**Hand-over after the visit: inline ultrasonic slicing cell**

The customer builds bakery lines and wants one cell in each: a guarded machine that cuts slabs of cake and cereal bar, lengthwise and across, on a running belt. Expect about six a year, built to order.

**Product and pace**
- Slabs are 540 to 600 mm wide, up to 60 mm high, at 25 kg per metre of belt.
- The belt runs at 100 mm/s and must not stop for a cut.
- Each slab gets two lengthwise slits, placed anywhere across it, and a cross cut every 150 mm.
- Allow 300 N of force for each cut. The edges must vibrate by 28 microns each way.
- No more than 0.5 mm may stay uncut at the base, and no edge may touch the belt.

**Where it stands**
- The neighbouring belts are 700 mm wide, with their tops 900 mm above the floor. Slabs arrive from the right, seen from the operator's side.
- Free space is 4.0 m along the line, 2.6 m across and 2.3 m high. The floor takes 1,600 kg here.
- Supply is 230 V three-phase, 63 A, and air at 6 bar.
- It is hosed down daily with water at 60 °C in a hall at 20 °C.

**People**
- Nobody may reach a moving blade; they work to ISO 13855 and ISO 13857. Operators want to see the cut.
- One fitter must be able to change a blade in 30 minutes.

**Our side**
We would build it in our stainless fabrication and machine shop. Six a year pays for no dedicated tooling, and our deburring tumbler doesn't take large panels.

---

## What a running slab asks

At 100 mm/s a cross cut falls due every 1.5 s. I take 5 m/s² for all moves and a plunge of 110 mm at 450 mm/s, so a stroke takes 110/450 + 0.45/5 = 0.33 s each way. With its return, a head needs about 0.9 s a cut. It moves with the belt while its blades are down.

The load cases are 300 N of cutting force, all of it on one blade at worst; the heads' own acceleration; 880 N of product on the belt; and 40 K of warming at washdown. I budget 75 kg for the slitter's carriage, 50 kg for each head and 35 kg for each lift.

## Main choices

| Chosen | Alternative | Why it loses |
|---|---|---|
| Separate slitter and guillotine | One head that turns | Each 611 mm of belt needs two slits and four cross cuts: 5.4 of 6.1 s, which leaves 0.7 s for two quarter turns |
| 20 kHz | 35 kHz | Half a wave in titanium is 4,825/(2 × 35,000) = 69 mm, only 9 mm more than the slab |
| Two 305 mm blades per head | One 611 mm blade | It would be five half-waves wide, and hard to move evenly |
| A drive belt on each side, joined by a shaft | One belt at one side | The guillotine's blocks are 90 mm apart on rails 980 mm apart, so play in them grows elevenfold at the far side and the cut runs askew |
| Light curtains | Tunnels | An opening 82 mm high needs 850 mm of reach distance at each end, and 2.39 m of blade travel then grows to 4.09 m |

## Blades that ring, and reach through

Each blade is 123 mm high. Its web is 5.5 mm thick and blends into a 38.1 mm shoulder, so it is 10 mm thick at the top of a 60 mm slab. Four slots even out its motion. The converter gives 10 microns each way; a booster gain of 0.535 and a blade gain of 5.25 make that 28. Both gains are estimates, to be scanned on each stack. I estimate 79 MPa at the slot ends, against about 200 MPa for long life in titanium grade 2.

Paired blades stand 1 mm apart. Warming takes 0.05 mm at each blade, and a lean of 0.05° on the levelling screws 0.18 mm. Setting errors come on top, so a much smaller gap could close.

The two blades span 611 mm, and the guides set a lane of 532 to 606 mm. The slitter can place its blades to within 3 mm of either side of the widest lane.

## Following the belt squarely

Both tracking axes run on size 25 profile rails, 980 mm apart. Their 63.5 × 101.6 mm tube beams rest on five pairs of legs. On the longest span, 880 mm, half the slitter's 160 kg bends a beam by about 0.04 mm.

A cross shaft drives both belts. Its 25.4 mm tube winds up by 0.15 mm at the belt when the far side takes half of 800 N. One bearing locates the shaft; the one at the far end floats 2.5 mm each way.

| Axis | Needed | Rated | Drive |
|---|---|---|---|
| Slitter tracking | 160 × 5 = 800 N, briefly | 795 N; 2,300 N peak | 4.8 N m, 5:1, 180 mm a turn |
| Guillotine tracking | 85 × 5 = 425 N | 795 N | the same |
| Slitter shift | 85 × 5 = 425 N, briefly | 395 N; 1,150 N peak | 2.4 N m, 5:1 |
| Plunge | 35 × (9.8 + 5) = 520 N up; 300 N cutting | 1,300 N | 2.4 N m, 10 mm screw |
| Conveyor | (880 + 600) × 0.3 × 0.076 = 34 N m | 86 N m | 2.4 N m, 40:1 |

The tracking gearbox is rated at 70 N m; the 2,300 N peak asks 66.

## Ending just above the belt

An air cylinder would hit its stop at every cut, so a servo and ball screw set the depth. The screw stands in the blades' plane, and an even cut pushes straight up it. With all 300 N on one blade, 153 mm off centre, each guide bush takes about 130 N of its 882.

The edges stop 0.3 mm above the belt. Shock absorbers form dead stops 0.2 mm lower. Under the belt lie ground stainless anvils, shimmed at every screw. A spring-applied brake and an air-released pin hold each raised lift.

## Keeping hands out

Interlocked clear doors and fixed panes close the sides. The top is open, though: 1.7 m up, the slitter's head comes within 270 mm of the 2.0 m high front, where ISO 13857 asks 600. A fixed roof must close it before release. At their limits the blades stay 294 mm behind the curtains. A stop in 0.1 s needs 2,000 × 0.1 = 200 mm. The low beams are muted only while two sensors see the slab and the belt runs. Sliding throat plates narrow each opening to the lane.

## Making six a year

| Pieces | Material | Process and what it asks |
|---|---|---|
| Base and guard | 304 box tube | Sawn and TIG welded; rail pads tapped blind afterwards, so the beams stay sealed |
| Covers, cabinet, decks | 304 sheet | Laser-cut and folded |
| Conveyor sides | 304 plate | Laser-cut; too large to tumble, so a router breaks the edges |
| End blocks; shaft stubs | 304 | Milled; turned |
| Head frames | 304 plate and tube | Welded, then machined on their mating faces |
| Carriage cross beams | 6061-T6 | Sawn and drilled; light, as they travel |
| Blades; boosters and sleeves | Titanium grade 2 | Milled and ground; turned |
| Beds, guides, scraper | HDPE | Routed; each bed is fixed at one end, with at least 7 mm to grow |
| Doors and panes | Polycarbonate | Routed |
| Cable-arm links | Acetal | Routed |

Motors, gearboxes, screws, rails, bearings, belts, converters and controls are bought. No piece needs a mould or die of its own.

## Cables, assembly and service

Two-link arms carry the 30 mm looms to the moving heads. Each motor has one cable for power, encoder and brake.

The base is welded and levelled first. Then come the conveyor, rails and shafts, the carriage, the heads, the cable arms, the guard and the cabinet. Each blade is torqued to its booster and converter on the bench. The whole stack slides into an open slot, where two dowels run in a groove, and four M8 screws hold it. Lower covers lift off, and the conveyor's drum drops out downward.

## Check against the brief

| Target | Verdict |
|---|---|
| Slab 540–600 × 60 mm | Met: lane 532–606 mm, 81 mm headroom |
| 100 mm/s, two slits, 150 mm pitch | Drives suffice on paper; to be tested |
| 300 N a cut | Met: 1,300 N at the screw |
| 28 microns each way | Estimated; to be scanned |
| At most 0.5 mm uncut | Missed at full force: set at 0.3, and the bed may dip by another 0.3 + 0.1, which makes 0.7 mm; the gap between blades leaves 1 mm |
| No edge on the belt | Not shown: the dead stops leave 0.3 − 0.2 = 0.1 mm, of which vibration and shims may take 0.03 each; belt thickness and warming have to be worked out |
| Belt 700 mm wide at 900 mm, infeed right | Met: drawn at 700 and 900 mm, infeed at the right |
| 4.0 × 2.6 × 2.3 m | Met with doors shut: 3.62 × 2.31 × 2.0 m. Missed with a front door open, 3.10 m across, or a cabinet door, 2.86 m: the customer must grant an aisle on both sides, or these doors must slide |
| 1,600 kg | Estimated at 1,300 kg; to be weighed |
| 63 A at 230 V; air | 15.6 kW of drives and generators against 25 kVA; current to be measured. Air at 6 bar met: the locks are made for it |
| 60 °C washdown | To be tested |
| No reach to blades; visible cut | Clear panels met; distance missed at the infeed, where the slitter's carriage comes too near the curtain, and over the open top; stopping time to be tested |
| Blade change in 30 minutes | To be tested |

Weak spots, all still open (the model doesn't yet have the changes for them):
- The 1 mm gap between paired blades leaves a thread of product, which has to tear as the webs part the cut. It is 1 mm wide down to the base, where 0.5 mm is allowed. The blades' inner ends must be reshaped to lap past each other, and their tuning worked out anew, unless the customer allows the thread, which is still to be asked.
- The bearers under the anvils are flat bars, 730 mm long and 19 mm thick. If 200 N of a slit lands on the middle of one, it may dip by 200 × 730³/(48 × 193,000 × 29,300) = 0.3 mm, and the anvil by another 0.1 mm between bearers. The uncut layer can then reach 0.3 + 0.3 + 0.1 = 0.7 mm. Before release these bearers must be 38 mm deep, with one more midway in each bay under the slitter's anvil. That cuts the dips to 0.3/2³ = 0.04 mm and 0.1/2³ = 0.01 mm, and the layer to 0.3 + 0.04 + 0.01 = 0.35 mm; a cut at 300 N must show that the head's own give and the errors of shims and belt stay within the other 0.15 mm. Their room above the returning belt has to be worked out, and they add about 70 kg.
- The slitter's carriage, above the blades, comes within about 120 mm of the infeed curtain, less than the 200 mm that a stop needs. The neighbouring machines' guards must be assessed together with this cell. Before release the infeed curtain must also move out by at least 200 − 120 = 80 mm, together with the guard's end and the conveyor's tail; the cell then grows to 3.62 + 0.08 = 3.70 m, still within 4.0 m. The last legs, the doors and the cables at that end have to be worked out anew. At 80 mm nothing is left over, so the measured stop must not exceed 0.1 s.

design.py (build123d, millimetres) builds the pieces and their assembly, and ends with product, the parts list, where each made piece names the folder of its shop programs. Its other words: bodies: what moves as one, the first standing still; joins: how the copies of a body hold; joints: a tree, each at 0 in the pose drawn; stops: copies that meet at the end of a range; loops: pins that close a linkage; couples: gears, screws, belts and cables; followers: pushed along until they touch; cables: drawn only; order: each copy with the way it comes from, and how far; show: about six seconds of the product at work; bends: pressed aside as the other moves; carries: the load of its use; yearly: how many are made in a year; spec: the ratings, loads, sizes and flows of such a product; drives: what moves each axis; tools: tool points with their payload. Part 1 of 7:

FILE: design.py
"""Inline ultrasonic food slicer: a slitter and a guillotine that follow a running belt."""

import math
from collections import defaultdict, namedtuple
from contextlib import contextmanager
from types import SimpleNamespace

from build123d import *


# x runs along the belt toward the infeed, y from the door side to the cabinet; the origin lies under the nearest leg.

# ---- Stock
THIN, SHEET, GAUGE, STOUT, PLATE, THICK = 1.52, 1.9, 3.04, 4.76, 6.35, 9.53
WALL = 3.175  # of all box tube
TUBE_25, TUBE_38, TUBE_51, TUBE_64 = 25.4, 38.1, 50.8, 63.5
BAR_13, BAR_16, BAR_19, BAR_22, BAR_25, BAR_32, BAR_38, BAR_44, BAR_51, BAR_70 = 12.7, 15.875, 19.05, 22.225, 25.4, 31.75, 38.1, 44.45, 50.8, 69.85
PANE = 6.35
EDGE_BREAK = 0.3  # on the cut edges of large plates that a hand meets; left sharp in the model
PITCH = {4: 0.7, 5: 0.8, 6: 1, 8: 1.25, 10: 1.5, 12: 1.75, 12.7: 1.27, 14: 2, 20: 2.5}
CLEAR = {4: 4.5, 5: 5.5, 6: 6.6, 8: 9, 10: 11, 12: 13.5, 14: 15.5}
RIVET_NUTS, RIVET_HEAD = {5: (7.1, 5, 14), 6: (9.1, 5.5, 16)}, 1  # hole, and the depths at which the thread starts and ends
BOSS_H, BOSS_THREAD = 19, 12

# ---- Base
LEG_X = (0, 780, 1390, 2210, 3090)
ROW = 980  # from the front legs to the rear legs
MID = ROW / 2
HALF_LEG = TUBE_64 / 2
SOLE_Z, LEG_TOP = 70, 880
LEG_FOOT = SOLE_Z + BAR_22
BEAM_H = 101.6
DECK = LEG_TOP + BEAM_H
LOW_TIE_Z, HIGH_TIE_Z = 220, 520
TIE_RISE = (TUBE_38 - 4 * WALL) / math.sqrt(2) + 2 * WALL  # of a diamond tie's ridge
DIAGONAL_Z, DIAGONAL_ANGLE = 345, 16
STANCHION_X, STANCHION_H = (1640, 1980), 100  # on the rear tie, for the air tubes
KNEE_RUN, STRUT_RUN, STRUT_Z, DROP_Z = 270, 135, 480, 580
FOOT_D, FOOT_STEM, FOOT_H = 80, 20, 135
OUTRIGGER_X, OUTRIGGER_Z, OUTRIGGER_END = (215, 1255, 2320, 2990), 865, 1420
OUTRIGGER_TOP = OUTRIGGER_Z + TUBE_51
ROOT_W, ROOT_T, ROOT_Z = 76.2, BAR_16, (OUTRIGGER_Z - 3, DECK - 2 * WALL)  # the plate between the rear beam and each tube that stands out from it
ROOT_FACE = ROW + HALF_LEG + ROOT_T
LUG_X, LUG_L, LUG_HOLE = (120, 945, 3020), 54, 30  # the guard's seats
LUG_TOP = OUTRIGGER_TOP + BAR_13
MOUNT_STUB_X, MOUNT_STUB_L = 1040, 60
STAND_X, STAND_Y = (560, 1410), (1570, 1900)

# ---- Lower covers
COVERS = {"short": (5, 775), "long": (2190, 3088)}
COVER_Z, FRONT_COVER_DEPTH, REAR_COVER_DEPTH = (208, 860), 98, 240
COVER_SCREW_IN, COVER_SCREW_OUT = 22, 38
COVER_LUG, COVER_PLAY, COVER_PEG_HOLE, LUG_BEVEL_L, LUG_BEVEL = (34, 54), 1.5, 11, 8, 20
HANDLE_Z, HANDLE_IN, HANDLE_PITCH, HANDLE_RISE = 535, 75, 120, 42
TAG_W, TAG_H, TAG_T, TAG_IN = 110, 85, 2, 10

# ---- Conveyor
BELT_TOP, BELT_W, BELT_T = 900, 700, 2
BED_W = 730  # between the side plates
SIDE_Y = MID - BED_W / 2
NOSE_X, SPLIT_X, TAIL_X = -420, 1200, 3200
NOSE_OUTLINE = ((NOSE_X, 905), (NOSE_X, 800), (-325, 680), (SPLIT_X, 680), (SPLIT_X, 945), (160, 945), (120, 905))
MAIN_Z = (760, 945)
NOSE_COVER = ((-378, 897), (-378, 790), (-308, 684), (-40, 684), (-40, 897))
NOSE_COVER_DEPTH, NOSE_COVER_STUDS, NOSE_BOLT = 58, ((-250, 810), (-100, 810)), (-402, 836)
MOUNT_Z = 800  # of the standoffs that carry the side plates
ROLLER_D, ROLLER_WALL, ROLLER_L = 50.8, 6.35, 720
ROLLER_TOP_Z = BELT_TOP - BELT_T - ROLLER_D / 2
IDLERS = {"nose": (-392, ROLLER_TOP_Z), "chin": (-290, 715), "first snub": (285, 800), "second snub": (515, 800),
    "return": (1900, 815), "tail": (3150, ROLLER_TOP_Z)}
DRUM_AT, DRUM_TUBE, DRUM_D, DRUM_L = (400, 745), 139.7, 150, 710
DRUM_SHAFT_Y, DRUM_JOURNAL, DRUM_END_D, DRUM_BOLTS = (60, 925, 1004.5), 30, 25, 117
DRUM_CAP_T, DRUM_CAP_LIP, DRUM_SPIGOT, DRUM_COLLAR = 12.7, 3, 24, 6
BED_Z = BELT_TOP - BELT_T - PLATE
BEARER_X, BED_ROD_X = (-320, 280, 500, 720, 1100, 1480, 1915, 2355, 2790, 3020), (-120, 80, 910, 1290, 2905)
BEARER_Z = BED_Z - BAR_19 / 2
ANVIL_SHIM, ANVIL_SHIM_T = (24, 76), 0.38
ANVIL_T = PLATE - ANVIL_SHIM_T  # ground flat from that plate
CROWN_L, ROLLER_CROWN, DRUM_CROWN = 150, 0.6, 1.2  # the tapered ends that keep the belt on track
BED_SCREW_X, BED_SCREW_Y, ANVIL_SCREW_Y, BED_GROWTH = 13, 40, 300, 7
BEDS = {"Outfeed bed": (0, 1), "Guillotine anvil": (1, 3), "Middle bed": (3, 5), "Slitter anvil": (5, 8), "Infeed bed": (8, 9)}  # from bearer to bearer
GUIDE_X, GUIDE_Z, GUIDE_L, GUIDE_FLARE, GUIDE_TIP = (1460, 2085, 2710), BELT_TOP + 3, 1730, 200, 8
LANE, GUIDE_SLIDE, GUIDE_BACK, GUIDE_SCREW_IN = 606, 37, 2, 44  # the widest lane, which each guide narrows by its slide
GUIDE_TOP = GUIDE_Z + BAR_25
EYE_X, EYE_Z = (950, 2980), BELT_TOP + 15  # a slab 25 high covers the whole lens
SCRAPER_X, SCRAPER_Z = 100, 735
TAKE_UP, JACK_X, JACK_L = (-35, 25), 70, 100  # to slacken and to stretch
NIP_BAR_X, NIP_GAP, BELLY_Z = (210, 590), 4, 661  # the gap is that to the returning belt
TRAY_X, TRAY_W, TRAY_H, TRAY_HANDLE_Z = (25, 805), 784, 30, 17
RUNNER_X, RUNNER_W, RUNNER_OUT, RUNNER_BOLT_IN = (-20, 825), 25, 3, 22
RUNNER_Y, RUNNER_Z = TRAY_W / 2 + RUNNER_OUT - RUNNER_W / 2, HIGH_TIE_Z + TIE_RISE

# ---- Belt-driven slides: two tracking axes and the slitter's shift
BLOCK_T, BLOCK_H, BLOCK_L, BLOCK_CORNER = 44.45, 63.5, 66, 6
BLOCK_BOLTS, BLOCK_PINS = ((-19.5, -11), (19.5, -11)), ((-24, 12), (24, 12))  # along the rail and outward
PIN_HOLE, PIN_D, PIN_L = 7.94, 7.98, 19  # 5/16 inch spring pins
PAD_L, PAD_T, PAD_THREAD, SHIM_T = 70, BAR_19, 13.5, 1.21
RAIL_Z = DECK + PAD_T + BLOCK_H / 2
RAIL_W, RAIL_H, RAIL_WAIST, RAIL_PITCH, RAIL_SEAT = 23, 22, 17, 120, 13  # size 25 profile rail
CAR_W, CAR_L, CAR_H, CAR_BODY, CAR_WING, CAR_SKIRT, CAR_BOLTS = 70, 84, 36, (58, 47), 14, 5.5, (57, 45)  # its flanged ball block
CAR_SPAN, SEAT_RISE = 90, 30
SEAT_Z = RAIL_Z + SEAT_RISE
RAIL_FOOT = SEAT_RISE - CAR_H
RAIL_BAR_H = RAIL_FOOT + BLOCK_H / 2 - SHIM_T
BUFFER_D, BUFFER_L, BUFFER_STUD, OVERTRAVEL = 40, 40, 9, 5
BUFFER_BLOCK_TOP, BUFFER_Z, STOP_LUG, STOP_LUG_Z = 6, -25, (46, 8), (915, SEAT_Z - 2)
Bush = namedtuple("Bush", "shaft axis width length height wing pitch thread deep")
ROD_BUSH = Bush(20, 21, 54, 50, 41, 35, 40, 6, 12)
Bearing = namedtuple("Bearing", "bore outside width ring")
PULLEY_BEARING, SCREW_BEARING, ROLLER_BEARING = Bearing(20, 47, 20.6, 27), Bearing(15, 35, 15.9, 21.4), Bearing(17, 40, 12, 24.4)  # 3204, 3202 and 6203
SEAT_DEPTH, CLIP_D, CLIP_T, CLIP_SLOT, SHAFT_HOLE = 26.5, 49.5, 1.75, 1.85, 27  # DIN 472 groove
BEARING_S = BLOCK_T / 2 - SEAT_DEPTH  # places on a pulley's shaft count outward from the rail
BEARING_FLOAT = 2.5  # each way, of the bearing at a cross shaft's undriven end
Pulley = namedtuple("Pulley", "teeth bore belt flange hub hub_l")
TRACK_PULLEY, SCREW_PULLEY, MOTOR_PULLEY = Pulley(36, 20, 25, 72, 40, 10), Pulley(30, 12, 15, 54, 34, 10), Pulley(30, 19, 15, 54, 34, 10)  # HTD 5M
TOOTH_PITCH, TOOTH_DEPTH, PITCH_LINE, BELT_BACK = 5, 2.1, 0.58, 1.93
PULLEY_S, PULLEY_L, BELT_S, GEARBOX_GAP = 40, 40, 65, 30
SPACER_L = PULLEY_S - BEARING_S - PULLEY_BEARING.width
SHAFT_END_S = PULLEY_S + PULLEY_L - 0.5
OUTBOARD_BEARING, OUTBOARD_S = Bearing(20, 47, 14, 28.8), PULLEY_S + PULLEY_L + GEARBOX_GAP / 2  # 6204, between a tracking pulley and its gearbox
OUTBOARD_L, OUTBOARD_BOLTS, OUTBOARD_SPACER_L = 90, (-36, 36), (GEARBOX_GAP - OUTBOARD_BEARING.width) / 2
DRIVE_PAD_L, DRIVE_PAD_END, FORK_W, FORK_S = 96, 12, 48, 46
IDLER_S, IDLER_L = 49, 32  # the sleeve of an idler pulley
STUB_COLLAR, STUB_SPIGOT, STUB_SEAT = 20, 25, 19.5  # where a stub is welded into its torque tube
KEY_L, DRUM_KEY_L, SCREW_KEY_L = 25, 40, 20
KEYS = {12: (4, 4, 2.5), 19: (6, 6, 3.5), 20: (6, 6, 3.5), 25: (8, 7, 4)}  # DIN 6885 width, height and depth by shaft
CLAMP_L, CLAMP_GAP, CLAMP_SCREWS, CLAMP_SLIDE, CLAMP_BORE_Z, CLAMP_CHANNEL = 40, 10, (38, 20), 5, -11.5, 28.5
CLAMP_Y, TAB_L, TAB_END = (CLAMP_L + CLAMP_GAP) / 2, 108, 94
GROOVE_W, GROOVE_DEPTH = 3.2, 2.2  # for HTD 5M teeth
GUILLOTINE_X, GUILLOTINE_PULLEYS = 535, (255, 825)
SLITTER_X, SLITTER_Y, SLITTER_PULLEYS, SHIFT_PULLEYS = 2455, 345, (1061, 2936), (-35, 1100)
SLITTER_CARS = 365
GUILLOTINE_RANGE, SLITTER_RANGE, SHIFT_RANGE, STROKE = (-122, 132), (-640, 0), (-120, 480), 110  # at work
FLAT_SENSOR_SCREWS = 28

# ---- Motors and gearboxes
Motor = namedtuple("Motor", "flange length pilot bolt screw")
LARGE_MOTOR, SMALL_MOTOR, BRAKE_MOTOR = Motor(100, 200, 95, 81.3, 8), Motor(80, 165, 70, 63.6, 6), Motor(80, 205, 70, 63.6, 6)
MOTOR_SHAFT, MOTOR_SHAFT_L, MOTOR_FLANGE_T = 19, 40, 10
Gearbox = namedtuple("Gearbox", "side neck bore bolts ratio motor arm arm_t")
TRACK_GEARBOX = Gearbox(88.9, 60, 20, 60, 5, LARGE_MOTOR, 90, PLATE)
SHIFT_GEARBOX = TRACK_GEARBOX._replace(motor=SMALL_MOTOR)
DRUM_GEARBOX = Gearbox(120, 110, 25, 84, 40, SMALL_MOTOR, 105, THICK)
RUBBER_D, RUBBER_H, RUBBER_STUD, RUBBER_THREAD = 50.8, 19.05, 9, 11  # the mount under a torque arm
GEARBOX_W, GEARBOX_BOLT_W, HUB_L, HUB_D = 70, 44, 80, 40
TRACK_GEARBOX_S = PULLEY_S + PULLEY_L + GEARBOX_GAP + HUB_L / 2
SHIFT_GEARBOX_S = BEARING_S - GEARBOX_GAP - HUB_L / 2
DRUM_GEARBOX_Y = DRUM_SHAFT_Y[1] + HUB_L / 2

# ---- Heads: x along the blades, y across them, z up from the seat of the rail blocks
Head = namedtuple("Head", "name rail inset seat plate_foot plate_top box hub lug")
CROSS_BEAM_H, CROSS_BEAM_END = TUBE_38, 37
CROSS_RAIL_Z = SEAT_Z + THICK + CROSS_BEAM_H + BLOCK_H / 2
GUILLOTINE = Head("Guillotine", MID, 45, SEAT_Z, 1130, 1290, 330, -255, 115)
SLITTER = Head("Slitter", 385, 10, CROSS_RAIL_Z + SEAT_RISE, 1135, 1450, -170, -297, -88)
SADDLE_W, SADDLE_L, FOOT_L = 80, 170, 280
FOOT_TOP = 2 * THICK
CHEEK_OUTLINE = ((-140, FOOT_TOP), (140, FOOT_TOP), (140, 445), (75, 510), (-65, 510), (-140, 400))
CHEEK_WINDOWS = ((-50, 308, 60, 140), (65, 315, 68, 150))
GUSSET_Y, GUSSET_H = 112, 85
TIE_Y, TIE_Z = 30, 440
TIE_TOP = TIE_Z + TUBE_51
TIE_AXIS_Z, TIE_FLANGE, TIE_FLANGE_T, TIE_BOLTS = TIE_Z + TUBE_51 / 2, (100, TUBE_64), 11, (76, 36)
LIFT_Y = -100
LIFT_BACK = LIFT_Y + PLATE
BUSH_PAD, BUSH_PAD_T = 54, STOUT
ROD_Y, ROD_IN, ROD_TOP, ROD_SEAT = LIFT_BACK + BUSH_PAD_T + ROD_BUSH.axis, 45, 392, 17
ROD_L, ROD_HOLE = 400, ROD_BUSH.shaft + 0.02  # 20 H7
COLLAR_D, COLLAR_L, ROD_BUFFER_T, PLUNGE_OVER = 32, 14, 5, 1
DEPTH_OVER, STRIKER_Z = 0.2, 290  # the dead stop lies so far past the depth of cut, and so leaves the edges 0.1 above the belt
DAMPER_D, DAMPER_L, DAMPER_STROKE, DAMPER_SPARE, DAMPER_IN = 14, 75, 12, 0.5, 32.5  # M14 x 1.5, and its place inside the cheek
STOP_BLOCK_AT, STOP_BLOCK_L, STOP_BLOCK_BOLTS = (-121, 139), 47, (-10, 10)
LIFT_BUSH_Z = (FOOT_TOP + COLLAR_L + PLUNGE_OVER + STROKE + ROD_BUSH.length / 2, ROD_TOP - COLLAR_L - ROD_BUFFER_T - PLUNGE_OVER - ROD_BUSH.length / 2)
LIFT_SLOTS, LIFT_SLOT = 8, (85, 22, 62, 1238)  # count; pitch, width, height, level
LEDGE_Z, LEDGE_W, LEDGE_L = (1300, 1440), 20, 600
AIR_COIL_AT, AIR_COIL_R, AIR_COIL_TURNS = (-120, -84, 325), 70, 4
STACK_Y, SHELF_L, SHELF_BACK = -35, 470, 25
RIB_X, RIB_H = 70, 80
LOCK_AT, LOCK_SIZE, LOCK_L, LOCK_PIN, LOCK_STROKE, LOCK_BOLTS = (-30, 165), 44, 55, 12, 20, 44
LIFT_SENSOR_AT = (35, 202)
LOCK_LUG, LOCK_LUG_X = ((LIFT_BACK, 275), (LIFT_BACK, 215), (-43, 215), (-43, 146), (-8, 146), (48, 188), (48, 216), (-30, 275)), 20

# ---- Plunge actuators
SCREW_D, SCREW_LEAD, SCREW_THREAD = 20, 10, 205
NUT_D, NUT_L, NUT_FLANGE, NUT_FLANGE_T, NUT_PCD, NUT_Z = 36, 60, 58, 10, 47, 440
CARRIER_L, CARRIER_NECK, PLUG_L, PLUG_LIP = 62, 14, 25, 6
THRUST_D, THRUST_WALL = BAR_32, 3.175
WIPER_D, WIPER_MOUTH, WIPER_GROOVE, WIPER_LIP = THRUST_D + 8, THRUST_D + 6.5, 4.15, 1.5
BARREL_D, BARREL_WALL, BARREL_SEAT, BARREL_FOOT = 76.2, 3.175, 70.6, 245  # the cap stays clear of the nut carrier's weld
HOUSING_L, HOUSING_RIM, HOUSING_PCD, SPIGOT_L, CAP_RIM = 32, 16, 54, 16, 8
BARREL_SCREW, O_RING, O_GROOVE = 5.5, (67.5, 2), (10.3, 12.95)  # from the barrel's end; the ring's seat and cord
VENT_D, VENT_THREAD, VENT_WAY, VENT_WAY_R = 8, 6.5, 4.5, 27  # the breather's thread, and the passage to it from the barrel
VENT_AT = (0, -BARREL_D / 2, -HOUSING_RIM / 2)
BELT_CENTRES, MOTOR_SLIDE = 140, 1.5
MOTOR_Y = STACK_Y + BELT_CENTRES
DRIVE_PLATE = (110, -85, 160)  # width, front, back
LIFT_PULLEY_Z = TIE_TOP + THICK + 2
HOOD_H, HOOD_POSTS, HOOD_FOAM, HOOD_SEAL_GAP = 45, (15, 55), 3, 2.1

# ---- Ultrasonic stacks: blade and booster each ring at 20 kHz
CONVERTER_AMPLITUDE, EDGE_AMPLITUDE = 10, 28  # microns each way from rest, at the generator's full output
BLADE_W, BLADE_H, BLADE_GAP, BLADE_CLEAR = 305, 123, 1, 0.3  # the gap keeps a pair's ends apart as they swing, warm up and are levelled
BLADE_T, BLADE_WEB, BLADE_LAND, BLADE_BEVEL = BAR_38, 5.5, 0.2, 12
BLADE_SHOULDER, BLADE_BLEND = 104, 33
BLADE_SLOTS = ((33, 11, 16, 90), (102, 15, 14, 96))  # each side of the stud: x, width, and its ends above the edge
STACK_X = (BLADE_W + BLADE_GAP) / 2
EDGE_Z = BELT_TOP + BLADE_CLEAR + STROKE
STUD_D, STUD_L, STUD_DEPTH = 12.7, 26, 15  # 1/2-20 UNF
BOOSTER_L, BOOSTER_FACE, BOOSTER_BODY, BOOSTER_NODE, NODE_D, NODE_W = 124, 38, 54, 67, 57, 6
NODE_GRIP = 0.08  # the whole stack hangs on this interference
SLEEVE_D, SLEEVE_WALL, SLEEVE_LIP, SLEEVE_RISE, BOOSTER_RING, BOOSTER_RING_T = 63, 1, 2, 17, 80, 8
RING_Z = EDGE_Z + BLADE_H + BOOSTER_NODE + SLEEVE_RISE
CONVERTER_D, CONVERTER_L = 70, 125
CLAMP_RING_D, CLAMP_RING_H, CLAMP_RING_PCD, STACK_HOLE, STACK_PILOT = 107.95, 16, 94, 65, 2
LEVEL_PLATE, LEVEL_BOLTS, LEVEL_JACKS, LEVEL_GAP, JACK_SCREW_L = (134, 112), (110, 88), (118, 52), 4, 25
LEVEL_TOP = RING_Z + STACK_PILOT
SHELF_TOP = LEVEL_TOP - THICK - LEVEL_GAP
DOWEL_D, DOWEL_L, DOWEL_X, DOWEL_Y = 6, 18, 43, (-30, 15)  # two dowels under each levelling plate run in a groove of the shelf
DOWEL_HOLE, DOWEL_GROOVE, DOWEL_GROOVE_DEPTH, DOWEL_LEAD_IN = DOWEL_D - 0.02, DOWEL_D + 0.03, 6, (2, 6)  # the mouth's flare and its length

# ---- Carriage and cable arms
CARRIAGE_END, CARRIAGE_W = 32, 80
CROSS_BOLTS = (44, (10, ROW - 10))  # across, and where along the beam
BEAM_END_BOLTS, BEAM_END_Z = 44, 1088
SKIRT_Z = (1075, 1186)
CARRIAGE_BOX_X = -150
ARM_ROOT, ARM_END_Z, ARM_W, ARM_T, ARM_PIN = (OUTRIGGER_X[1], 1290), 1270, 40, 12, 12
TRACKING_LINKS, GUILLOTINE_LINKS, SHIFT_LINKS = (410, 540), (390, 240), (500, 500)
TRACKING_CLIPS, GUILLOTINE_CLIPS, SHIFT_CLIPS = (0.6, 0.85), (0.7, 0.5), (0.55, 0.55)  # shares of each link from the elbow; folded, no loom bends there under 3.5 diameters
ARM_PLAY, ARM_FLOAT = 0.5, 2  # between the links, and each way on the end pivots
ARM_BOSS_FOOT = 2 * ARM_T + ARM_PLAY + ARM_FLOAT + BAR_19  # from the forearm's outer face
ARM_Y = SHIFT_PULLEYS[1] + CROSS_BEAM_END + BAR_16 + ARM_FLOAT
GUILLOTINE_ARM_Y = MID - GUILLOTINE.lug + BAR_16 / 2 + ARM_FLOAT
SHIFT_ARM_X = SLITTER.lug + BAR_16 / 2 + ARM_FLOAT
WRIST_Z, BOOM_Z, BOOM_CLIP_Y, SHIFT_ROOT, POST_HEAD = TIE_TOP + 75, 1310, (1100, 750), (1150, 1420), 25
MAST_FACE = ARM_Y + ARM_BOSS_FOOT
MAST_AT = (ARM_ROOT[0], MAST_FACE + TUBE_38 / 2)
MAST_TOP, MAST_BOX_Z = 1955, 1880
MAST_HUB_Z, MAST_CLIP_Z, LOOM_POST, LOOM_CLIP_Z = 1020, 1150, (OUTRIGGER_X[0], 1330), (1050, 1210)
BOOM_Y = (GUILLOTINE_ARM_Y + ARM_BOSS_FOOT + GAUGE, LOOM_POST[1] - TUBE_38 / 2)
LOOM_D, CLIP_WALL, CLIP_REACH = 30, 1.5, 50
LOOM_LIFT = LOOM_D / 2 + CLIP_WALL + 0.2
LOOM_SWEEP = 4 * LOOM_D  # of the guillotine's loom, from the boom up to the arm

# ---- Guard
GUARD_X, GUARD_Y, GUARD_TOP, POST_FOOT = (-35, 3150), (-130, 1500), 2000, 868
BAY_X = (GUARD_X[0] + TUBE_51, GUARD_X[1] - TUBE_51)
BAY_Y = (GUARD_Y[0] + TUBE_51, GUARD_Y[1] - TUBE_51)
HEAD_Z = GUARD_TOP - TUBE_38
END_HEAD_Z, END_SILL_TOP = GUARD_TOP - TUBE_51, DECK + TUBE_51
SLIM_POST_X, DOOR_POST_X, REAR_POST_X, FAR_POST_Y = 1250, 1410, (1255, 2280), 660
BRACE_Z, BRACE_ANGLE, ROOF_BRACE_X, ROOF_BRACE_ANGLE = 1625, 17, 38, 22
SHIELD_TOP = 1135
DOOR_GAP, DOOR_Z = 3, (985, 1958)
HINGE_Z, SERVICE_HINGE_Z = (1030, 1470, 1915), (1090, 1870)
HINGE_L, HINGE_LEAF, HINGE_AXIS, HINGE_SCREWS, HINGE_FIXED, HINGE_MOVING = 60, 6, 9, 38, 14, 18
NEAR_DOOR_W = (SLIM_POST_X - TUBE_25 / 2 - BAY_X[0] - 4 * DOOR_GAP) / 2
FAR_DOOR_W = (BAY_X[1] - DOOR_POST_X - TUBE_51 / 2 - 4 * DOOR_GAP) / 2
REAR_DOOR_W = BAY_X[1] - REAR_POST_X[1] - TUBE_51 / 2 - 2 * DOOR_GAP
SERVICE_DOOR_W = 200
KNOB_IN, KNOB_Z, DOOR_RIB, DOOR_RIB_IN = 35, 1150, (940, 30), 10
TARGET_IN, REAR_TARGET_IN, TARGET_T, TARGET_SCREWS = 100, 60, 6, 24
DOOR_STOP_IN, DOOR_STOP_PLAY, DOOR_STOPS = 35, 0.5, {"Near door stop": 424, "Far door stop": 646}  # on the sills, from a door's hinge to its lock
LOW_TARGET_Z, HIGH_TARGET_Z, TOP_TARGET_Z = 999, 1900, 1944.5
SWITCH_W, SWITCH_D, SWITCH_H, SENSOR_H, SWITCH_SCREWS = 44, 25, 105, 30, 60
SWITCH_IN = PANE + TARGET_T + SWITCH_D / 2
FRONT_PANE_X = (SLIM_POST_X + 17, DOOR_POST_X - 30)
REAR_PANES = {"First rear pane": (226, 590, 472), "Second rear pane": (594, 1253, 710), "Third rear pane": (1257, 2295, 2155)}  # from, to, interlock
PANE_Z, PANE_SCREW_Z, PANE_SCREW_IN, PANE_HOLE = (935, 1996), (950, GUARD_TOP - TUBE_38 / 2), 75, 9
END_PANE_Z, END_PANE_SCREWS = (DECK + 8, GUARD_TOP - 8), (100, 520, 1000, 1380)
END_SCREW_Z = (DECK + TUBE_51 / 2, GUARD_TOP - TUBE_51 / 2)
FAR_STOP_AT = (900, 1250)
STOP_BOX, STOP_BOX_DEPTH, STOP_GLAND_IN = 120, 70, 48  # behind that button
CURTAIN_X, CURTAIN, CURTAIN_SCREWS, CURTAIN_NOTCH, CURTAIN_LEAD_Z = (60, 3060), (30, 120), 56, 20, 925  # light curtains across the belt's openings
MUTING_AHEAD, MUTING_Y, MUTING_LUG_Z = 20, (MID - 200, MID + 200), 1019.5  # sensors that find the slab just before each curtain
MUTING_FACES = (BAY_X[0], BAY_X[1] - GAUGE)  # the end rail and the shield that their lugs stand out from
THROAT_Y, THROAT_Z, THROAT_BOLTS, THROAT_SLIT = (45, MID - LANE / 2), (BELT_TOP + 7, DECK - 3.6), 35, 7  # plates that narrow each opening to the lane

# ---- Decks and fillers, which shut the guard from below
DECK_X, DECK_Y, DECK_RIM = (BAY_X[0] + 2, STAND_X[1], BAY_X[1] - 2), (ROW + HALF_LEG, GUARD_Y[1] - TUBE_38 - 3), 62
FILLER_X, FILLER_Z, FILLER_W, RIM_TOP = (-31, STAND_X[1], 3121), 896, SIDE_Y - PLATE - HALF_LEG - 3, DECK - 3.6
FILLER_Y = HALF_LEG + FILLER_W / 2
EYE_WAYS, CURTAIN_WAYS = (EYE_X[0] - 60, EYE_X[1] - 60), (CURTAIN_X[0] + 60, CURTAIN_X[1] - 60)
GROMMETS, GROMMET_BARB = {25: (19, 31, 2), 40: (32, 48, 2.2)}, 0.8  # by hole: bore, flange and its thickness
DECK_WAYS = {  # x, y and hole
    "console": (80, 1360, 25), "guillotine loom": (LOOM_POST[0] - CLIP_REACH, LOOM_POST[1] - TUBE_38 / 2 - LOOM_LIFT, 40),
    "guillotine tracking": (660, 1270, 25), "curtains": (1110, 1262, 25),
    "eyes": (1165, 1262, 25), "sensors": (1165, 1385, 25), "slitter loom": (1312, 1400, 40), "slitter tracking": (1480, 1270, 25),
}

# ---- Console
CONSOLE_Y, CONSOLE_Z, CONSOLE_X = (60, 550), (1283, 1668), (-42, 95)
CONSOLE_POST_IN, CONSOLE_FOAM, CONSOLE_SEAL_GAP = 18, 5, 3.5
SCREEN_AT, SCREEN_BEZEL, SCREEN_GLASS, SCREEN_CUTOUT, SCREEN_SCREWS = (275, 1500), (335, 240), (235, 170), (290, 195), (312, 217)
BUTTON_Z, BUTTON_Y, PANEL_HOLE = 1332, (480, 390, 300, 210, 120), 22.5
CONSOLE_GLANDS, CONSOLE_GLAND_X, SMALL_GLAND = (BUTTON_Y[0], 340, BUTTON_Y[-1]), 50, 16

# ---- Cabinet
CABINET_X, CABINET_Y, CABINET_Z = (230, 1740), (1520, 1970), (1040, 1945)
CABINET_MID = sum(CABINET_X) / 2
CABINET_FLOOR = CABINET_Z[0] + GAUGE
ROOF_DEPTH, ROOF_EAVE, ROOF_GAP = 60, 65, 4.5
BAY_AT, BAY_Z, OPENING, CABINET_DOOR = 380, 1450, (614, 694), (690, 740)
CABINET_HINGES, HINGE_PAD_T, LATCH_IN, LATCH_Z, LATCH_TONGUE, TONGUE_T, TONGUE_RAMP = 540, 12, 60, (-180, 180), 48, 6, 4
GASKET_W, GASKET_T = 8, 10
MAIN_SWITCH_Z, MAIN_SWITCH_BODY, MAIN_SWITCH_SCREWS, MAIN_SWITCH_PLATE = 1700, (60, 90, 80), 48, 8
COOLER, COOLER_SCREWS, COOLER_X, COOLER_PORT, COOLER_PORT_Z = (300, 520, 150), (240, 548), 40, (220, 140), 150
COOLER_LOOP = (430, 1850, 1160)  # the foot of the slack in the cooler's lead, which lets its door swing right open
CABINET_EARTH, DOOR_EARTH, BASE_EARTH_Y, GUARD_EARTH_X = (860, 1800), (250, -300), 1600, 680
BACKPLATE, BACKPLATE_STUDS, BACKPLATE_OFF = (600, 680), (560, 640), 25
BACKPLATE_FACE = CABINET_Y[0] + SHEET + BACKPLATE_OFF + THICK
CABINET_BOLTS, CABINET_BOLT_IN, CABINET_BOSS_H, STAND_BEARER_IN = (-680, 680), 22, 25, 30
GLAND_Y = 1730
GLANDS = {  # x and thread
    "guillotine loom": (500, 40), "base earth": (640, SMALL_GLAND), "guard earth": (GUARD_EARTH_X, SMALL_GLAND),
    "mains": (770, 40), "belt": (1140, 25), "guillotine tracking": (1195, 25), "sensors": (1250, 25), "slitter loom": (1330, 40),
    "slitter tracking": (1480, 25), "valves": (1520, SMALL_GLAND),
    "stop": (1550, SMALL_GLAND), "screen": (1580, SMALL_GLAND), "buttons": (1610, SMALL_GLAND),
}
# Units that mount by two ears: width, height, depth
UNITS = {
    "Ultrasonic generator": (120, 270, 260), "Line filter": (80, 150, 90), "Safety contactor": (55, 90, 100),
    "Breaker block": (125, 90, 75), "Generator breakers": (140, 90, 75), "Drive breakers": (210, 90, 75),
    "Terminal strip": (520, 44, 48), "Servo drive": (70, 200, 190), "Power supply": (65, 125, 120), "Motion controller": (170, 100, 90),
    "Safety controller": (90, 100, 110), "Network switch": (50, 100, 80), "Circuit protector": (42, 90, 115),
    "Filter regulator": (70, 190, 70), "Valve terminal": (160, 100, 70), "Junction box": (76, 110, 60),
    "Sensor hub": (46, 76, 55), "Interlock box": (105, 110, 100),
}
EAR = 9
UPPER_ROW, STRIP_ROW, LOWER_ROW = 150, -70, -220
POWER_PANEL = [
    *(("Ultrasonic generator", x, UPPER_ROW) for x in (-195, -65, 65, 195)), ("Terminal strip", 0, STRIP_ROW),
    *((name, x, LOWER_ROW) for name, x in (("Line filter", -215), ("Breaker block", -100), ("Safety contactor", 5), ("Safety contactor", 70),
        ("Generator breakers", 185))),
]
DRIVE_PANEL = [
    *(("Servo drive", x, UPPER_ROW) for x in range(-238, 160, 74)), ("Network switch", 196, UPPER_ROW), ("Circuit protector", 246, UPPER_ROW),
    ("Terminal strip", 0, STRIP_ROW),
    *((name, x, LOWER_ROW) for name, x in (("Power supply", -220), ("Motion controller", -98), ("Safety controller", 37), ("Drive breakers", 192))),
]
AIR_PANEL, AIR_PANEL_Z, AIR_UNITS = (360, 270), 530, (("Filter regulator", -110, 0), ("Valve terminal", 50, 0))

UP, DOWN, LEFT, RIGHT, FRONT, REAR = (0, 0, 1), (0, 0, -1), (-1, 0, 0), (1, 0, 0), (0, -1, 0), (0, 1, 0)
ON, UNDER = (Align.CENTER, Align.CENTER, Align.MIN), (Align.CENTER, Align.CENTER, Align.MAX)


# ======== Features

def at(origin=(0, 0, 0), z=UP, x=None):
    """A place: its origin, and the ways in which its z and x point."""
    return Location(Plane(origin, x_dir=x, z_dir=z))


def grid(across, along, x=0, y=0):
    return [(x + i * across / 2, y + j * along / 2) for i in (-1, 1) for j in (-1, 1)]


def circle(pcd, count=4, start=45):
    return [(pcd / 2 * math.cos(math.radians(start + 360 * k / count)), pcd / 2 * math.sin(math.radians(start + 360 * k / count))) for k in range(count)]


def span(ends):
    return ends[-1] - ends[0]


def middle(ends):
    return (ends[0] + ends[-1]) / 2


def outline(points, radius=0, plane=Plane.XY, sharp=()):
    """A polygon with rounded corners; the corners in sharp stay."""
    turns = sum(a[0] * b[1] - a[1] * b[0] for a, b in zip(points, [*points[1:], points[0]]))
    with BuildSketch(plane) as flat:
        Polygon(*(points if turns > 0 else points[::-1]), align=None)
        if radius:
            fillet([v for v in flat.vertices() if all(math.dist((v.X, v.Y), p) > 0.01 for p in sharp)], radius)
    return flat.sketch


def oblong(width, height, radius=0, centre=(0, 0), plane=Plane.XY):
    with BuildSketch(plane) as flat, Locations(centre):
        RectangleRounded(width, height, radius) if radius else Rectangle(width, height)
    return flat.sketch


def slot(a, b, width, plane=Plane.XY):
    with BuildSketch(plane) as flat, Locations(((a[0] + b[0]) / 2, (a[1] + b[1]) / 2)):
        SlotCenterToCenter(math.dist(a, b), width, rotation=math.degrees(math.atan2(b[1] - a[1], b[0] - a[0])))
    return flat.sketch


def ring(outside, inside, plane=Plane.XY):
    with BuildSketch(plane) as flat:
        Circle(outside / 2)
        Circle(inside / 2, mode=Mode.SUBTRACT)
    return flat.sketch


def hexagon(flats, z=0):
    with BuildSketch(Plane.XY.offset(z)) as flat:
        RegularPolygon(flats / 2, 6, major_radius=False)
    return flat.sketch


def box_section(width, height, plane=Plane.XY):
    with BuildSketch(plane) as flat:
        RectangleRounded(width, height, 2 * WALL)
        RectangleRounded(width - 2 * WALL, height - 2 * WALL, WALL, mode=Mode.SUBTRACT)
    return flat.sketch


def half_section(*points):
    """Half the section of a turned piece, from (diameter, z) corners."""
    return outline([(d / 2, z) for d, z in points], plane=Plane.XZ)


def holes(d, points):
    with Locations(*points):
        Hole(d / 2)


def reach_of(working_range, over):
    """From stop to stop."""
    return working_range[0] - over, working_range[1] + over


def countersunk(d, points, z):
    """Seats for ISO 10642 heads in the face at z."""
    with Locations(*[(x, y, z) for x, y in points]):
        CounterSinkHole(CLEAR[d] / 2, 1.12 * d, counter_sink_angle=90)


def bores(d, depth, points, out):
    with Locations(*[at(p, out) for p in points]):
        Cylinder(d / 2, depth, align=UNDER, mode=Mode.SUBTRACT)


def tapped(d, depth, points, out, run_out=3):
    """Blind threads, drilled so many pitches deeper."""
    bores(d, depth, points, out)
    bores(round(d - PITCH[d] + 0.001, 1), depth + run_out * PITCH[d], points, out)


def rivet_holes(piece):
    """Sunk holes through one wall of a box tube, which is too thin to tap."""
    for d, points, out in RIVET_SEATS[piece]:
        radius = RIVET_NUTS[d][0] / 2
        with Locations(*[at(p, out) for p in points]):
            CounterSinkHole(radius, radius + RIVET_HEAD, WALL + 0.5, 90)


def keyseat(shaft, z, length=KEY_L):
    """A DIN 6885 seat on the +x side of a shaft along z."""
    width, _, depth = KEYS[shaft]
    extrude(slot((0, z - (length - width) / 2), (0, z + (length - width) / 2), width, Plane.YZ.offset(shaft / 2 - depth)), depth + 1, mode=Mode.SUBTRACT)


def keyed_bore(shaft, plane=Plane.XY):
    """An H7 bore with its DIN 6885 keyway toward +x."""
    width, height, depth = KEYS[shaft]
    with BuildSketch(plane) as flat:
        Circle(shaft / 2 + 0.01)
        Rectangle(shaft / 2 + height - depth + 0.3, width + 0.02, align=(Align.MIN, Align.CENTER))
    return flat.sketch


def pan(corners, depth, t, flanged=None):
    """A floor on z = 0 with flanges bent up to depth on an inside radius of one thickness; corners run anticlockwise."""
    sides = []  # flanges meet edge to edge at square corners and are welded shut; the bead isn't drawn
    for k, (a, b) in enumerate(zip(corners, [*corners[1:], corners[0]])):
        along = (Vector(b) - Vector(a)).normalized()
        out, bent = along.cross(Vector(UP)), flanged is None or k in flanged
        sides.append((Vector(a) - out * 2 * t * bent, along, out, bent))
    floor = [q + way * ((p - q).dot(out) / way.dot(out)) for (p, _, out, _), (q, way, _, _) in zip([sides[-1], *sides], sides)]
    extrude(outline([(p.X, p.Y) for p in floor]), t)
    for k, (_, along, out, bent) in enumerate(sides):
        if bent:
            before, after = (0.5 * t * sides[(k + step) % len(sides)][3] for step in (-1, 1))  # corner relief
            start, end = floor[k] + along * before, floor[(k + 1) % len(floor)] - along * after
            with BuildSketch(Plane(end, x_dir=out, z_dir=-along)) as flange:
                with BuildLine():
                    RadiusArc((0, 0), (2 * t, 2 * t), -2 * t)
                    Polyline((2 * t, 2 * t), (2 * t, depth), (t, depth), (t, 2 * t))
                    RadiusArc((t, 2 * t), (0, t), t)
                    Line((0, t), (0, 0))
                make_face()
            extrude(flange.sketch, (end - start).length, dir=-along)
            for tip, way, (_, beside, _, meets) in ((start, -along, sides[k - 1]), (end, along, sides[(k + 1) % len(sides)])):
                if meets and abs(beside.dot(along)) < 0.01:
                    with BuildSketch(Plane(tip + out * 1.5 * t + Vector(UP) * (depth + 2.5 * t) / 2, x_dir=out, z_dir=way)) as ear:
                        Rectangle(t, depth - 2.5 * t)
                    extrude(ear.sketch, 1.5 * t - 0.1, dir=way)


def corners(width, height):
    return [(-width / 2, -height / 2), (width / 2, -height / 2), (width / 2, height / 2), (-width / 2, height / 2)]


def box_tube(width, height, length, riveted=None):
    with BuildPart() as tube:
        extrude(box_section(width, height), length)
        if riveted:
            rivet_holes(riveted)
    return tube.part


def mitred_tube(size, length, start, end):
    """A square tube along z whose ends lean toward +x by these angles."""
    with BuildPart() as tube:
        extrude(box_section(size, size, Plane.XY.offset(-size)), length + 2 * size)
        for z, angle, keep in ((0, start, Keep.TOP), (length, end, Keep.BOTTOM)):
            split(bisect_by=Plane((0, 0, z), z_dir=(-math.sin(math.radians(angle)), 0, math.cos(math.radians(angle)))), keep=keep)
    return tube.part


def tube_cap(width, height):
    with BuildPart() as cap:
        extrude(oblong(width - 1, height - 1, 2 * WALL), GAUGE)
    return cap.part


def standoff(d, length, thread, depth):
    """Round bar, welded at z = 0 and tapped at its free end."""
    with BuildPart() as bar:
        Cylinder(d / 2, length, align=ON)
        tapped(thread, depth, [(0, 0, length)], UP)
    return bar.part


def flat_plate(width, height, t, *drilled, radius=0):
    """A centred plate with groups of holes, each (diameter, points)."""
    with BuildPart() as plate:
        extrude(oblong(width, height, radius), t)
        for d, points in drilled:
            holes(d, points)
    return plate.part


def ears(unit, x=0, y=0):
    return [(x, y + side * (UNITS[unit][1] / 2 + EAR)) for side in (-1, 1)]


# ======== Base: one TIG weldment

def make_leg():
    return box_tube(TUBE_64, TUBE_64, LEG_TOP - LEG_FOOT)


def make_sole_plate():
    return flat_plate(TUBE_64, TUBE_64, BAR_22, (FOOT_STEM, [(0, 0)]))


def make_beam():
    with BuildPart() as beam:
        extrude(box_section(TUBE_64, BEAM_H, Plane.YZ.offset(-HALF_LEG)), LEG_X[-1] + TUBE_64)
    return beam.part


def make_beam_cap():
    return tube_cap(TUBE_64, BEAM_H)


def make_large_cap():
    return tube_cap(TUBE_64, TUBE_64)


def make_tube_cap():
    return tube_cap(TUBE_51, TUBE_51)


def make_small_cap():
    return tube_cap(TUBE_38, TUBE_38)


def bay_tie(bay):
    """Ties stand on a corner, so that water runs off."""
    return box_tube(TUBE_38, TUBE_38, span(LEG_X[bay:bay + 2]) - TUBE_64)


def make_first_tie():
    return bay_tie(0)


def make_second_tie():
    return bay_tie(1)


def make_third_tie():
    return bay_tie(2)


def make_fourth_tie():
    return bay_tie(3)


def make_cross_tie():
    return box_tube(TUBE_38, TUBE_38, ROW - TUBE_64)


def make_diagonal():
    return mitred_tube(TUBE_51, (ROW - TUBE_64) / math.cos(math.radians(DIAGONAL_ANGLE)), DIAGONAL_ANGLE, DIAGONAL_ANGLE)


def make_knee_brace():
    return mitred_tube(TUBE_38, KNEE_RUN * math.sqrt(2), -45, 45)


def make_strut():
    return mitred_tube(TUBE_38, STRUT_RUN * math.sqrt(2), 45, 45)


def make_cable_stanchion():
    with BuildPart() as rod:
        Cylinder(BAR_13 / 2, STANCHION_H, align=ON)
    return rod.part


def make_drop_post():
    return box_tube(TUBE_64, TUBE_64, LEG_TOP - DROP_Z)


def make_mount_stub():
    return box_tube(TUBE_64, TUBE_64, MOUNT_STUB_L)


def pad_holes(bolts, pins=()):
    """Drilled on the welded base; all are blind, so that the beam beneath stays sealed."""
    tapped(8, PAD_THREAD, [(x, y, PAD_T) for x, y in bolts], UP, run_out=1.6)
    if pins:
        bores(PIN_HOLE, PIN_L / 2 + 3, [(x, y, PAD_T) for x, y in pins], UP)


def make_rail_pad():
    with BuildPart() as pad:
        extrude(oblong(PAD_L, TUBE_51), PAD_T)
        pad_holes(BLOCK_BOLTS, BLOCK_PINS)
    return pad.part


def make_drive_pad():
    """A fork: the pulley slides in between its prongs, and they carry the bearing beside the gearbox."""
    inner, outer = -TUBE_51 / 2, OUTBOARD_S + DRIVE_PAD_END
    with BuildPart() as pad:
        extrude(oblong(DRIVE_PAD_L, outer - inner, 5, (0, (outer + inner) / 2)), PAD_T)
        extrude(oblong(FORK_W, 2 * (outer - FORK_S), 5, (0, outer)), PAD_T, mode=Mode.SUBTRACT)
        pad_holes([*BLOCK_BOLTS, *((x, OUTBOARD_S) for x in OUTBOARD_BOLTS)], BLOCK_PINS)
    return pad.part


def make_support_pad():
    with BuildPart() as pad:
        extrude(oblong(TUBE_38, TUBE_51), PAD_T)
        pad_holes([(0, 0)])
    return pad.part


def make_stop_lug():
    """Its edge at x = 0 is welded inside a beam; above the beam it stands clear of the rail blocks."""
    (reach, relief), (low, high) = STOP_LUG, STOP_LUG_Z
    with BuildPart() as tab:
        extrude(outline([(0, low), (reach / 2, low), (reach, DECK), (reach, high), (relief, high), (relief, DECK), (0, DECK - relief)], 3), BAR_19)
    return tab.part


SHELF_X = middle((GUILLOTINE_PULLEYS[1], SLITTER_PULLEYS[0]))


def make_gearbox_shelf():
    """Its edge at y = 0 is welded to the rear beam; it takes the torque arms of both tracking gearboxes."""
    reach, x = TRACK_GEARBOX_S - HALF_LEG, SHELF_X - GUILLOTINE_PULLEYS[1] - TRACK_GEARBOX.arm
    w, end = x + RUBBER_D / 2 + 2, reach + RUBBER_D / 2 + 5
    with BuildPart() as shelf:
        extrude(outline([(-w, 0), (w, 0), (w, end), (-w, end)], 10, sharp=[(-w, 0), (w, 0)]), THICK)
        holes(10, [(-x, reach), (x, reach)])
    return shelf.part


def make_gearbox_hanger():
    drop = LEG_TOP - DRUM_AT[1] - DRUM_GEARBOX.arm
    return lug(RUBBER_D + 8, drop + RUBBER_D / 2 + 5, THICK, 10, drop)


def make_conveyor_standoff():
    return standoff(BAR_32, SIDE_Y - PLATE - HALF_LEG, 10, 22)


def lug(width, length, t, hole, at_y):
    """A tab whose edge at y = 0 is welded on."""
    with BuildPart() as tab:
        extrude(outline([(-width / 2, 0), (width / 2, 0), (width / 2, length), (-width / 2, length)], 8, sharp=[(-width / 2, 0), (width / 2, 0)]), t)
        holes(hole, [(0, at_y)])
    return tab.part


def make_cover_lug():
    """Its bevel leads the cover's flange on."""
    with BuildPart() as tab:
        add(lug(*COVER_LUG, PLATE, 6, COVER_SCREW_OUT))
        split(bisect_by=Plane((0, COVER_LUG[1] - LUG_BEVEL_L, PLATE), z_dir=(0, math.tan(math.radians(LUG_BEVEL)), 1)), keep=Keep.BOTTOM)
    return tab.part

def make_guard_lug():
    return flat_plate(BAR_44, LUG_L, BAR_13, (10, [(0, LUG_HOLE - LUG_L / 2)]))


def make_cabinet_lug():
    return lug(34, CABINET_BOLT_IN + 16, THICK, CLEAR[8], CABINET_BOLT_IN)


def make_weld_boss():
    return standoff(BAR_19, BOSS_H, 6, BOSS_THREAD)


def make_root_plate():
    """Shuts a tube's whole mouth, and spreads its moment over the depth of the beam."""
    return flat_plate(ROOT_W, span(ROOT_Z), ROOT_T)


def make_outrigger():
    return box_tube(TUBE_51, TUBE_51, OUTRIGGER_END - ROOT_FACE)


def make_stand_arm():
    return box_tube(TUBE_51, TUBE_51, STAND_Y[1] - TUBE_51 / 2 - ROOT_FACE)


def make_stand_leg():
    return box_tube(TUBE_51, TUBE_51, CABINET_Z[0] - TUBE_51 - LEG_FOOT)


def make_stand_riser():
    return box_tube(TUBE_51, TUBE_51, CABINET_Z[0] - TUBE_51 - OUTRIGGER_TOP)


def make_stand_bearer():
    with BuildPart() as bearer:
        extrude(box_section(TUBE_51, TUBE_51, Plane.YZ), span(CABINET_X) / 2 - STAND_BEARER_IN, both=True)
    return bearer.part


def make_cable_mast():
    return box_tube(TUBE_38, TUBE_38, MAST_TOP - OUTRIGGER_TOP, "Cable mast")


def make_loom_post():
    return box_tube(TUBE_38, TUBE_38, BOOM_Z + POST_HEAD - OUTRIGGER_TOP, "Loom post")


def make_loom_boom():
    return box_tube(TUBE_38, TUBE_38, span(BOOM_Y), "Loom boom")


def make_arm_boss():
    with BuildPart() as boss:
        Cylinder(BAR_25 / 2, BAR_19, align=ON)
        holes(10, [(0, 0)])
    return boss.part


def make_air_panel():
    return flat_plate(*AIR_PANEL, PLATE, (5, [p for unit in AIR_UNITS for p in ears(*unit)]))


GUARD_BOLT_IN = -GUARD_Y[0] - TUBE_38 - HALF_LEG - LUG_HOLE
REAR_LUG_Y = GUARD_Y[1] - TUBE_38 - GUARD_BOLT_IN - LUG_HOLE + LUG_L / 2


def deck(x0, x1, rim):
    """Lies on the outriggers; the side numbered rim is turned up under the guard's end rail."""
    y0, y1 = DECK_Y
    within = lambda places: [p for p in places if x0 < p[0] < x1]
    with BuildPart() as sheet:
        pan([(x0, y0), (x1, y0), (x1, y1), (x0, y1)], DECK_RIM, SHEET, flanged=[rim])
        for x, y in within([(x, REAR_LUG_Y + 5) for x in OUTRIGGER_X]):
            extrude(oblong(BAR_44 + 3, LUG_L + 13, 0, (x, y)), SHEET, mode=Mode.SUBTRACT)
        for x in (x for x in OUTRIGGER_X + STAND_X if x0 - ROOT_W / 2 < x < x1 + ROOT_W / 2):
            extrude(oblong(ROOT_W + 2, 2 * (ROOT_T + 1), 0, (x, y0)), SHEET, mode=Mode.SUBTRACT)
        for centre in within([MAST_AT, LOOM_POST]):
            extrude(oblong(TUBE_38 + 2, TUBE_38 + 2, 2 * WALL, centre), SHEET, mode=Mode.SUBTRACT)
        for x, y, d in within(DECK_WAYS.values()):
            holes(d, [(x, y)])
    return sheet.part


def make_near_deck():
    return deck(DECK_X[0], DECK_X[1] - 0.5, 3)


def make_far_deck():
    return deck(DECK_X[1] + 0.5, DECK_X[2], 1)


def make_sill_strip():
    """Shuts the slot between the front beam and the guard."""
    return flat_plate(span(DECK_X), TUBE_64, WALL)


SILL_STOP_W, SILL_TOP = 58, OUTRIGGER_TOP - WALL


def make_sill_stop():
    """Shuts an end of that slot, above the strip."""
    return flat_plate(SILL_STOP_W, RIM_TOP - SILL_TOP, GAUGE)


def curtain_screws(x=0, y=0):
    return [(x + side * CURTAIN_SCREWS / 2, y) for side in (-1, 1)]


THROAT_BOLT_Y, THROAT_BOLT_Z = FILLER_Y - GUIDE_SLIDE / 2, [middle(THROAT_Z) + side * THROAT_BOLTS / 2 for side in (-1, 1)]


def filler(end):
    """Shuts the slot between a beam and the conveyor; its outer end is turned up under the guard's end rail."""
    x0, x1, w = FILLER_X[end] + 0.5 * end, FILLER_X[end + 1] - 0.5 * (1 - end), FILLER_W / 2
    with BuildPart() as sheet:
        pan([(x0, -w), (x1, -w), (x1, w), (x0, w)], RIM_TOP - FILLER_Z, SHEET, flanged=[3 - 2 * end])
        holes(25, [(EYE_WAYS[end], 0), (CURTAIN_WAYS[end], 0)])
        holes(CLEAR[6], curtain_screws(CURTAIN_X[end]))
        for z in THROAT_BOLT_Z:
            rim = Plane.YZ.offset(FILLER_X[2 * end])
            extrude(slot((-GUIDE_SLIDE / 2, z - FILLER_Z), (GUIDE_SLIDE / 2, z - FILLER_Z), CLEAR[6], rim), SHEET, both=True, mode=Mode.SUBTRACT)
    return sheet.part


def make_near_filler():
    return filler(0)


def make_far_filler():
    return filler(1)


def make_throat_plate():
    """Slides on a filler's rim, with the product guide, and leaves no way in beside the slab."""
    bolts = [(THROAT_BOLT_Y - middle(THROAT_Y), z - middle(THROAT_Z)) for z in THROAT_BOLT_Z]
    return flat_plate(span(THROAT_Y), span(THROAT_Z), GAUGE, (CLEAR[6], bolts), radius=4)


# ======== Lower covers

def handle_screws(width):
    return grid(width - 2 * HANDLE_IN, HANDLE_PITCH, 0, HANDLE_Z - middle(COVER_Z))


def tag_centre(width):
    return -(width - TAG_W) / 2 + TAG_IN, (TAG_H - span(COVER_Z)) / 2 + TAG_IN


def tag_screws(x=0, y=0):
    return grid(TAG_W - 24, TAG_H - 24, x, y)


def cover(size, depth):
    width, height = span(COVERS[size]), span(COVER_Z)
    with BuildPart() as panel:
        pan(corners(width, height), depth, THIN)
        holes(CLEAR[6], handle_screws(width))
        if depth == FRONT_COVER_DEPTH:
            holes(CLEAR[4], tag_screws(*tag_centre(width)))
        for side, d in ((-1, COVER_PEG_HOLE), (1, CLEAR[6])):
            bores(d, THIN, [(x * (width / 2 - COVER_SCREW_IN), side * height / 2, depth - COVER_SCREW_OUT) for x in (-1, 1)], (0, side, 0))
    return panel.part


def make_short_front_cover():
    return cover("short", FRONT_COVER_DEPTH)


def make_long_front_cover():
    return cover("long", FRONT_COVER_DEPTH)


def make_short_rear_cover():
    return cover("short", REAR_COVER_DEPTH)


def make_long_rear_cover():
    return cover("long", REAR_COVER_DEPTH)


def make_warning_plate():
    return flat_plate(TAG_W, TAG_H, TAG_T, (CLEAR[4], tag_screws()), radius=5)


# ======== Conveyor

def belt_path(offset):
    """Where the belt meets and leaves each roller, offset outward from its middle: (centre, signed radius, meets, leaves)."""
    inside, outside = ROLLER_D / 2 + BELT_T / 2, -ROLLER_D / 2 - BELT_T / 2
    wheels = [(IDLERS["nose"], inside), (IDLERS["chin"], inside), (IDLERS["first snub"], outside), (DRUM_AT, (DRUM_D + BELT_T) / 2),
        (IDLERS["second snub"], outside), (IDLERS["return"], outside), (IDLERS["tail"], inside)]
    normals = []
    for (a, ra), (b, rb) in zip(wheels, [*wheels[1:], wheels[0]]):
        angle = math.atan2(b[1] - a[1], b[0] - a[0]) - math.acos((ra - rb) / math.dist(a, b))
        normals.append((math.cos(angle), math.sin(angle)))
    return [(c, r, *[(c[0] + (r + offset) * n[0], c[1] + (r + offset) * n[1]) for n in (normals[k - 1], normals[k])]) for k, (c, r) in enumerate(wheels)]


def under_belt(run, x):
    """The height of the returning belt's underside, on the straight run that leaves a roller."""
    path = belt_path(BELT_T / 2)
    (x0, z0), (x1, z1) = path[run][3], path[run + 1][2]
    return z0 + (z1 - z0) * (x - x0) / (x1 - x0)


def scraper_top():
    return under_belt(1, SCRAPER_X - BAR_19 / 2 - PLATE)


def make_conveyor_belt():
    with BuildPart() as belt:
        with BuildSketch():
            for offset, mode in ((BELT_T / 2, Mode.ADD), (-BELT_T / 2, Mode.SUBTRACT)):
                path = belt_path(offset)
                with BuildLine():
                    for (_, _, _, before), (_, _, meets, leaves) in zip([path[-1], *path], path):
                        TangentArc(meets, leaves, tangent=Line(before, meets) % 1)
                make_face(mode=mode)
        extrude(amount=BELT_W / 2, both=True)
    return belt.part


CONVEYOR_MOUNTS = [*((x, MOUNT_Z) for x in LEG_X), (MOUNT_STUB_X, LEG_TOP - MOUNT_STUB_L / 2)]
NIP_BAR_Z = [round(under_belt(run, x - BAR_19 / 2) - NIP_GAP - TUBE_51 / 2, 1) for run, x in zip((1, 4), NIP_BAR_X)]
UPRIGHT_BEARERS = [(SCRAPER_X, SCRAPER_Z), *zip(NIP_BAR_X, NIP_BAR_Z)]
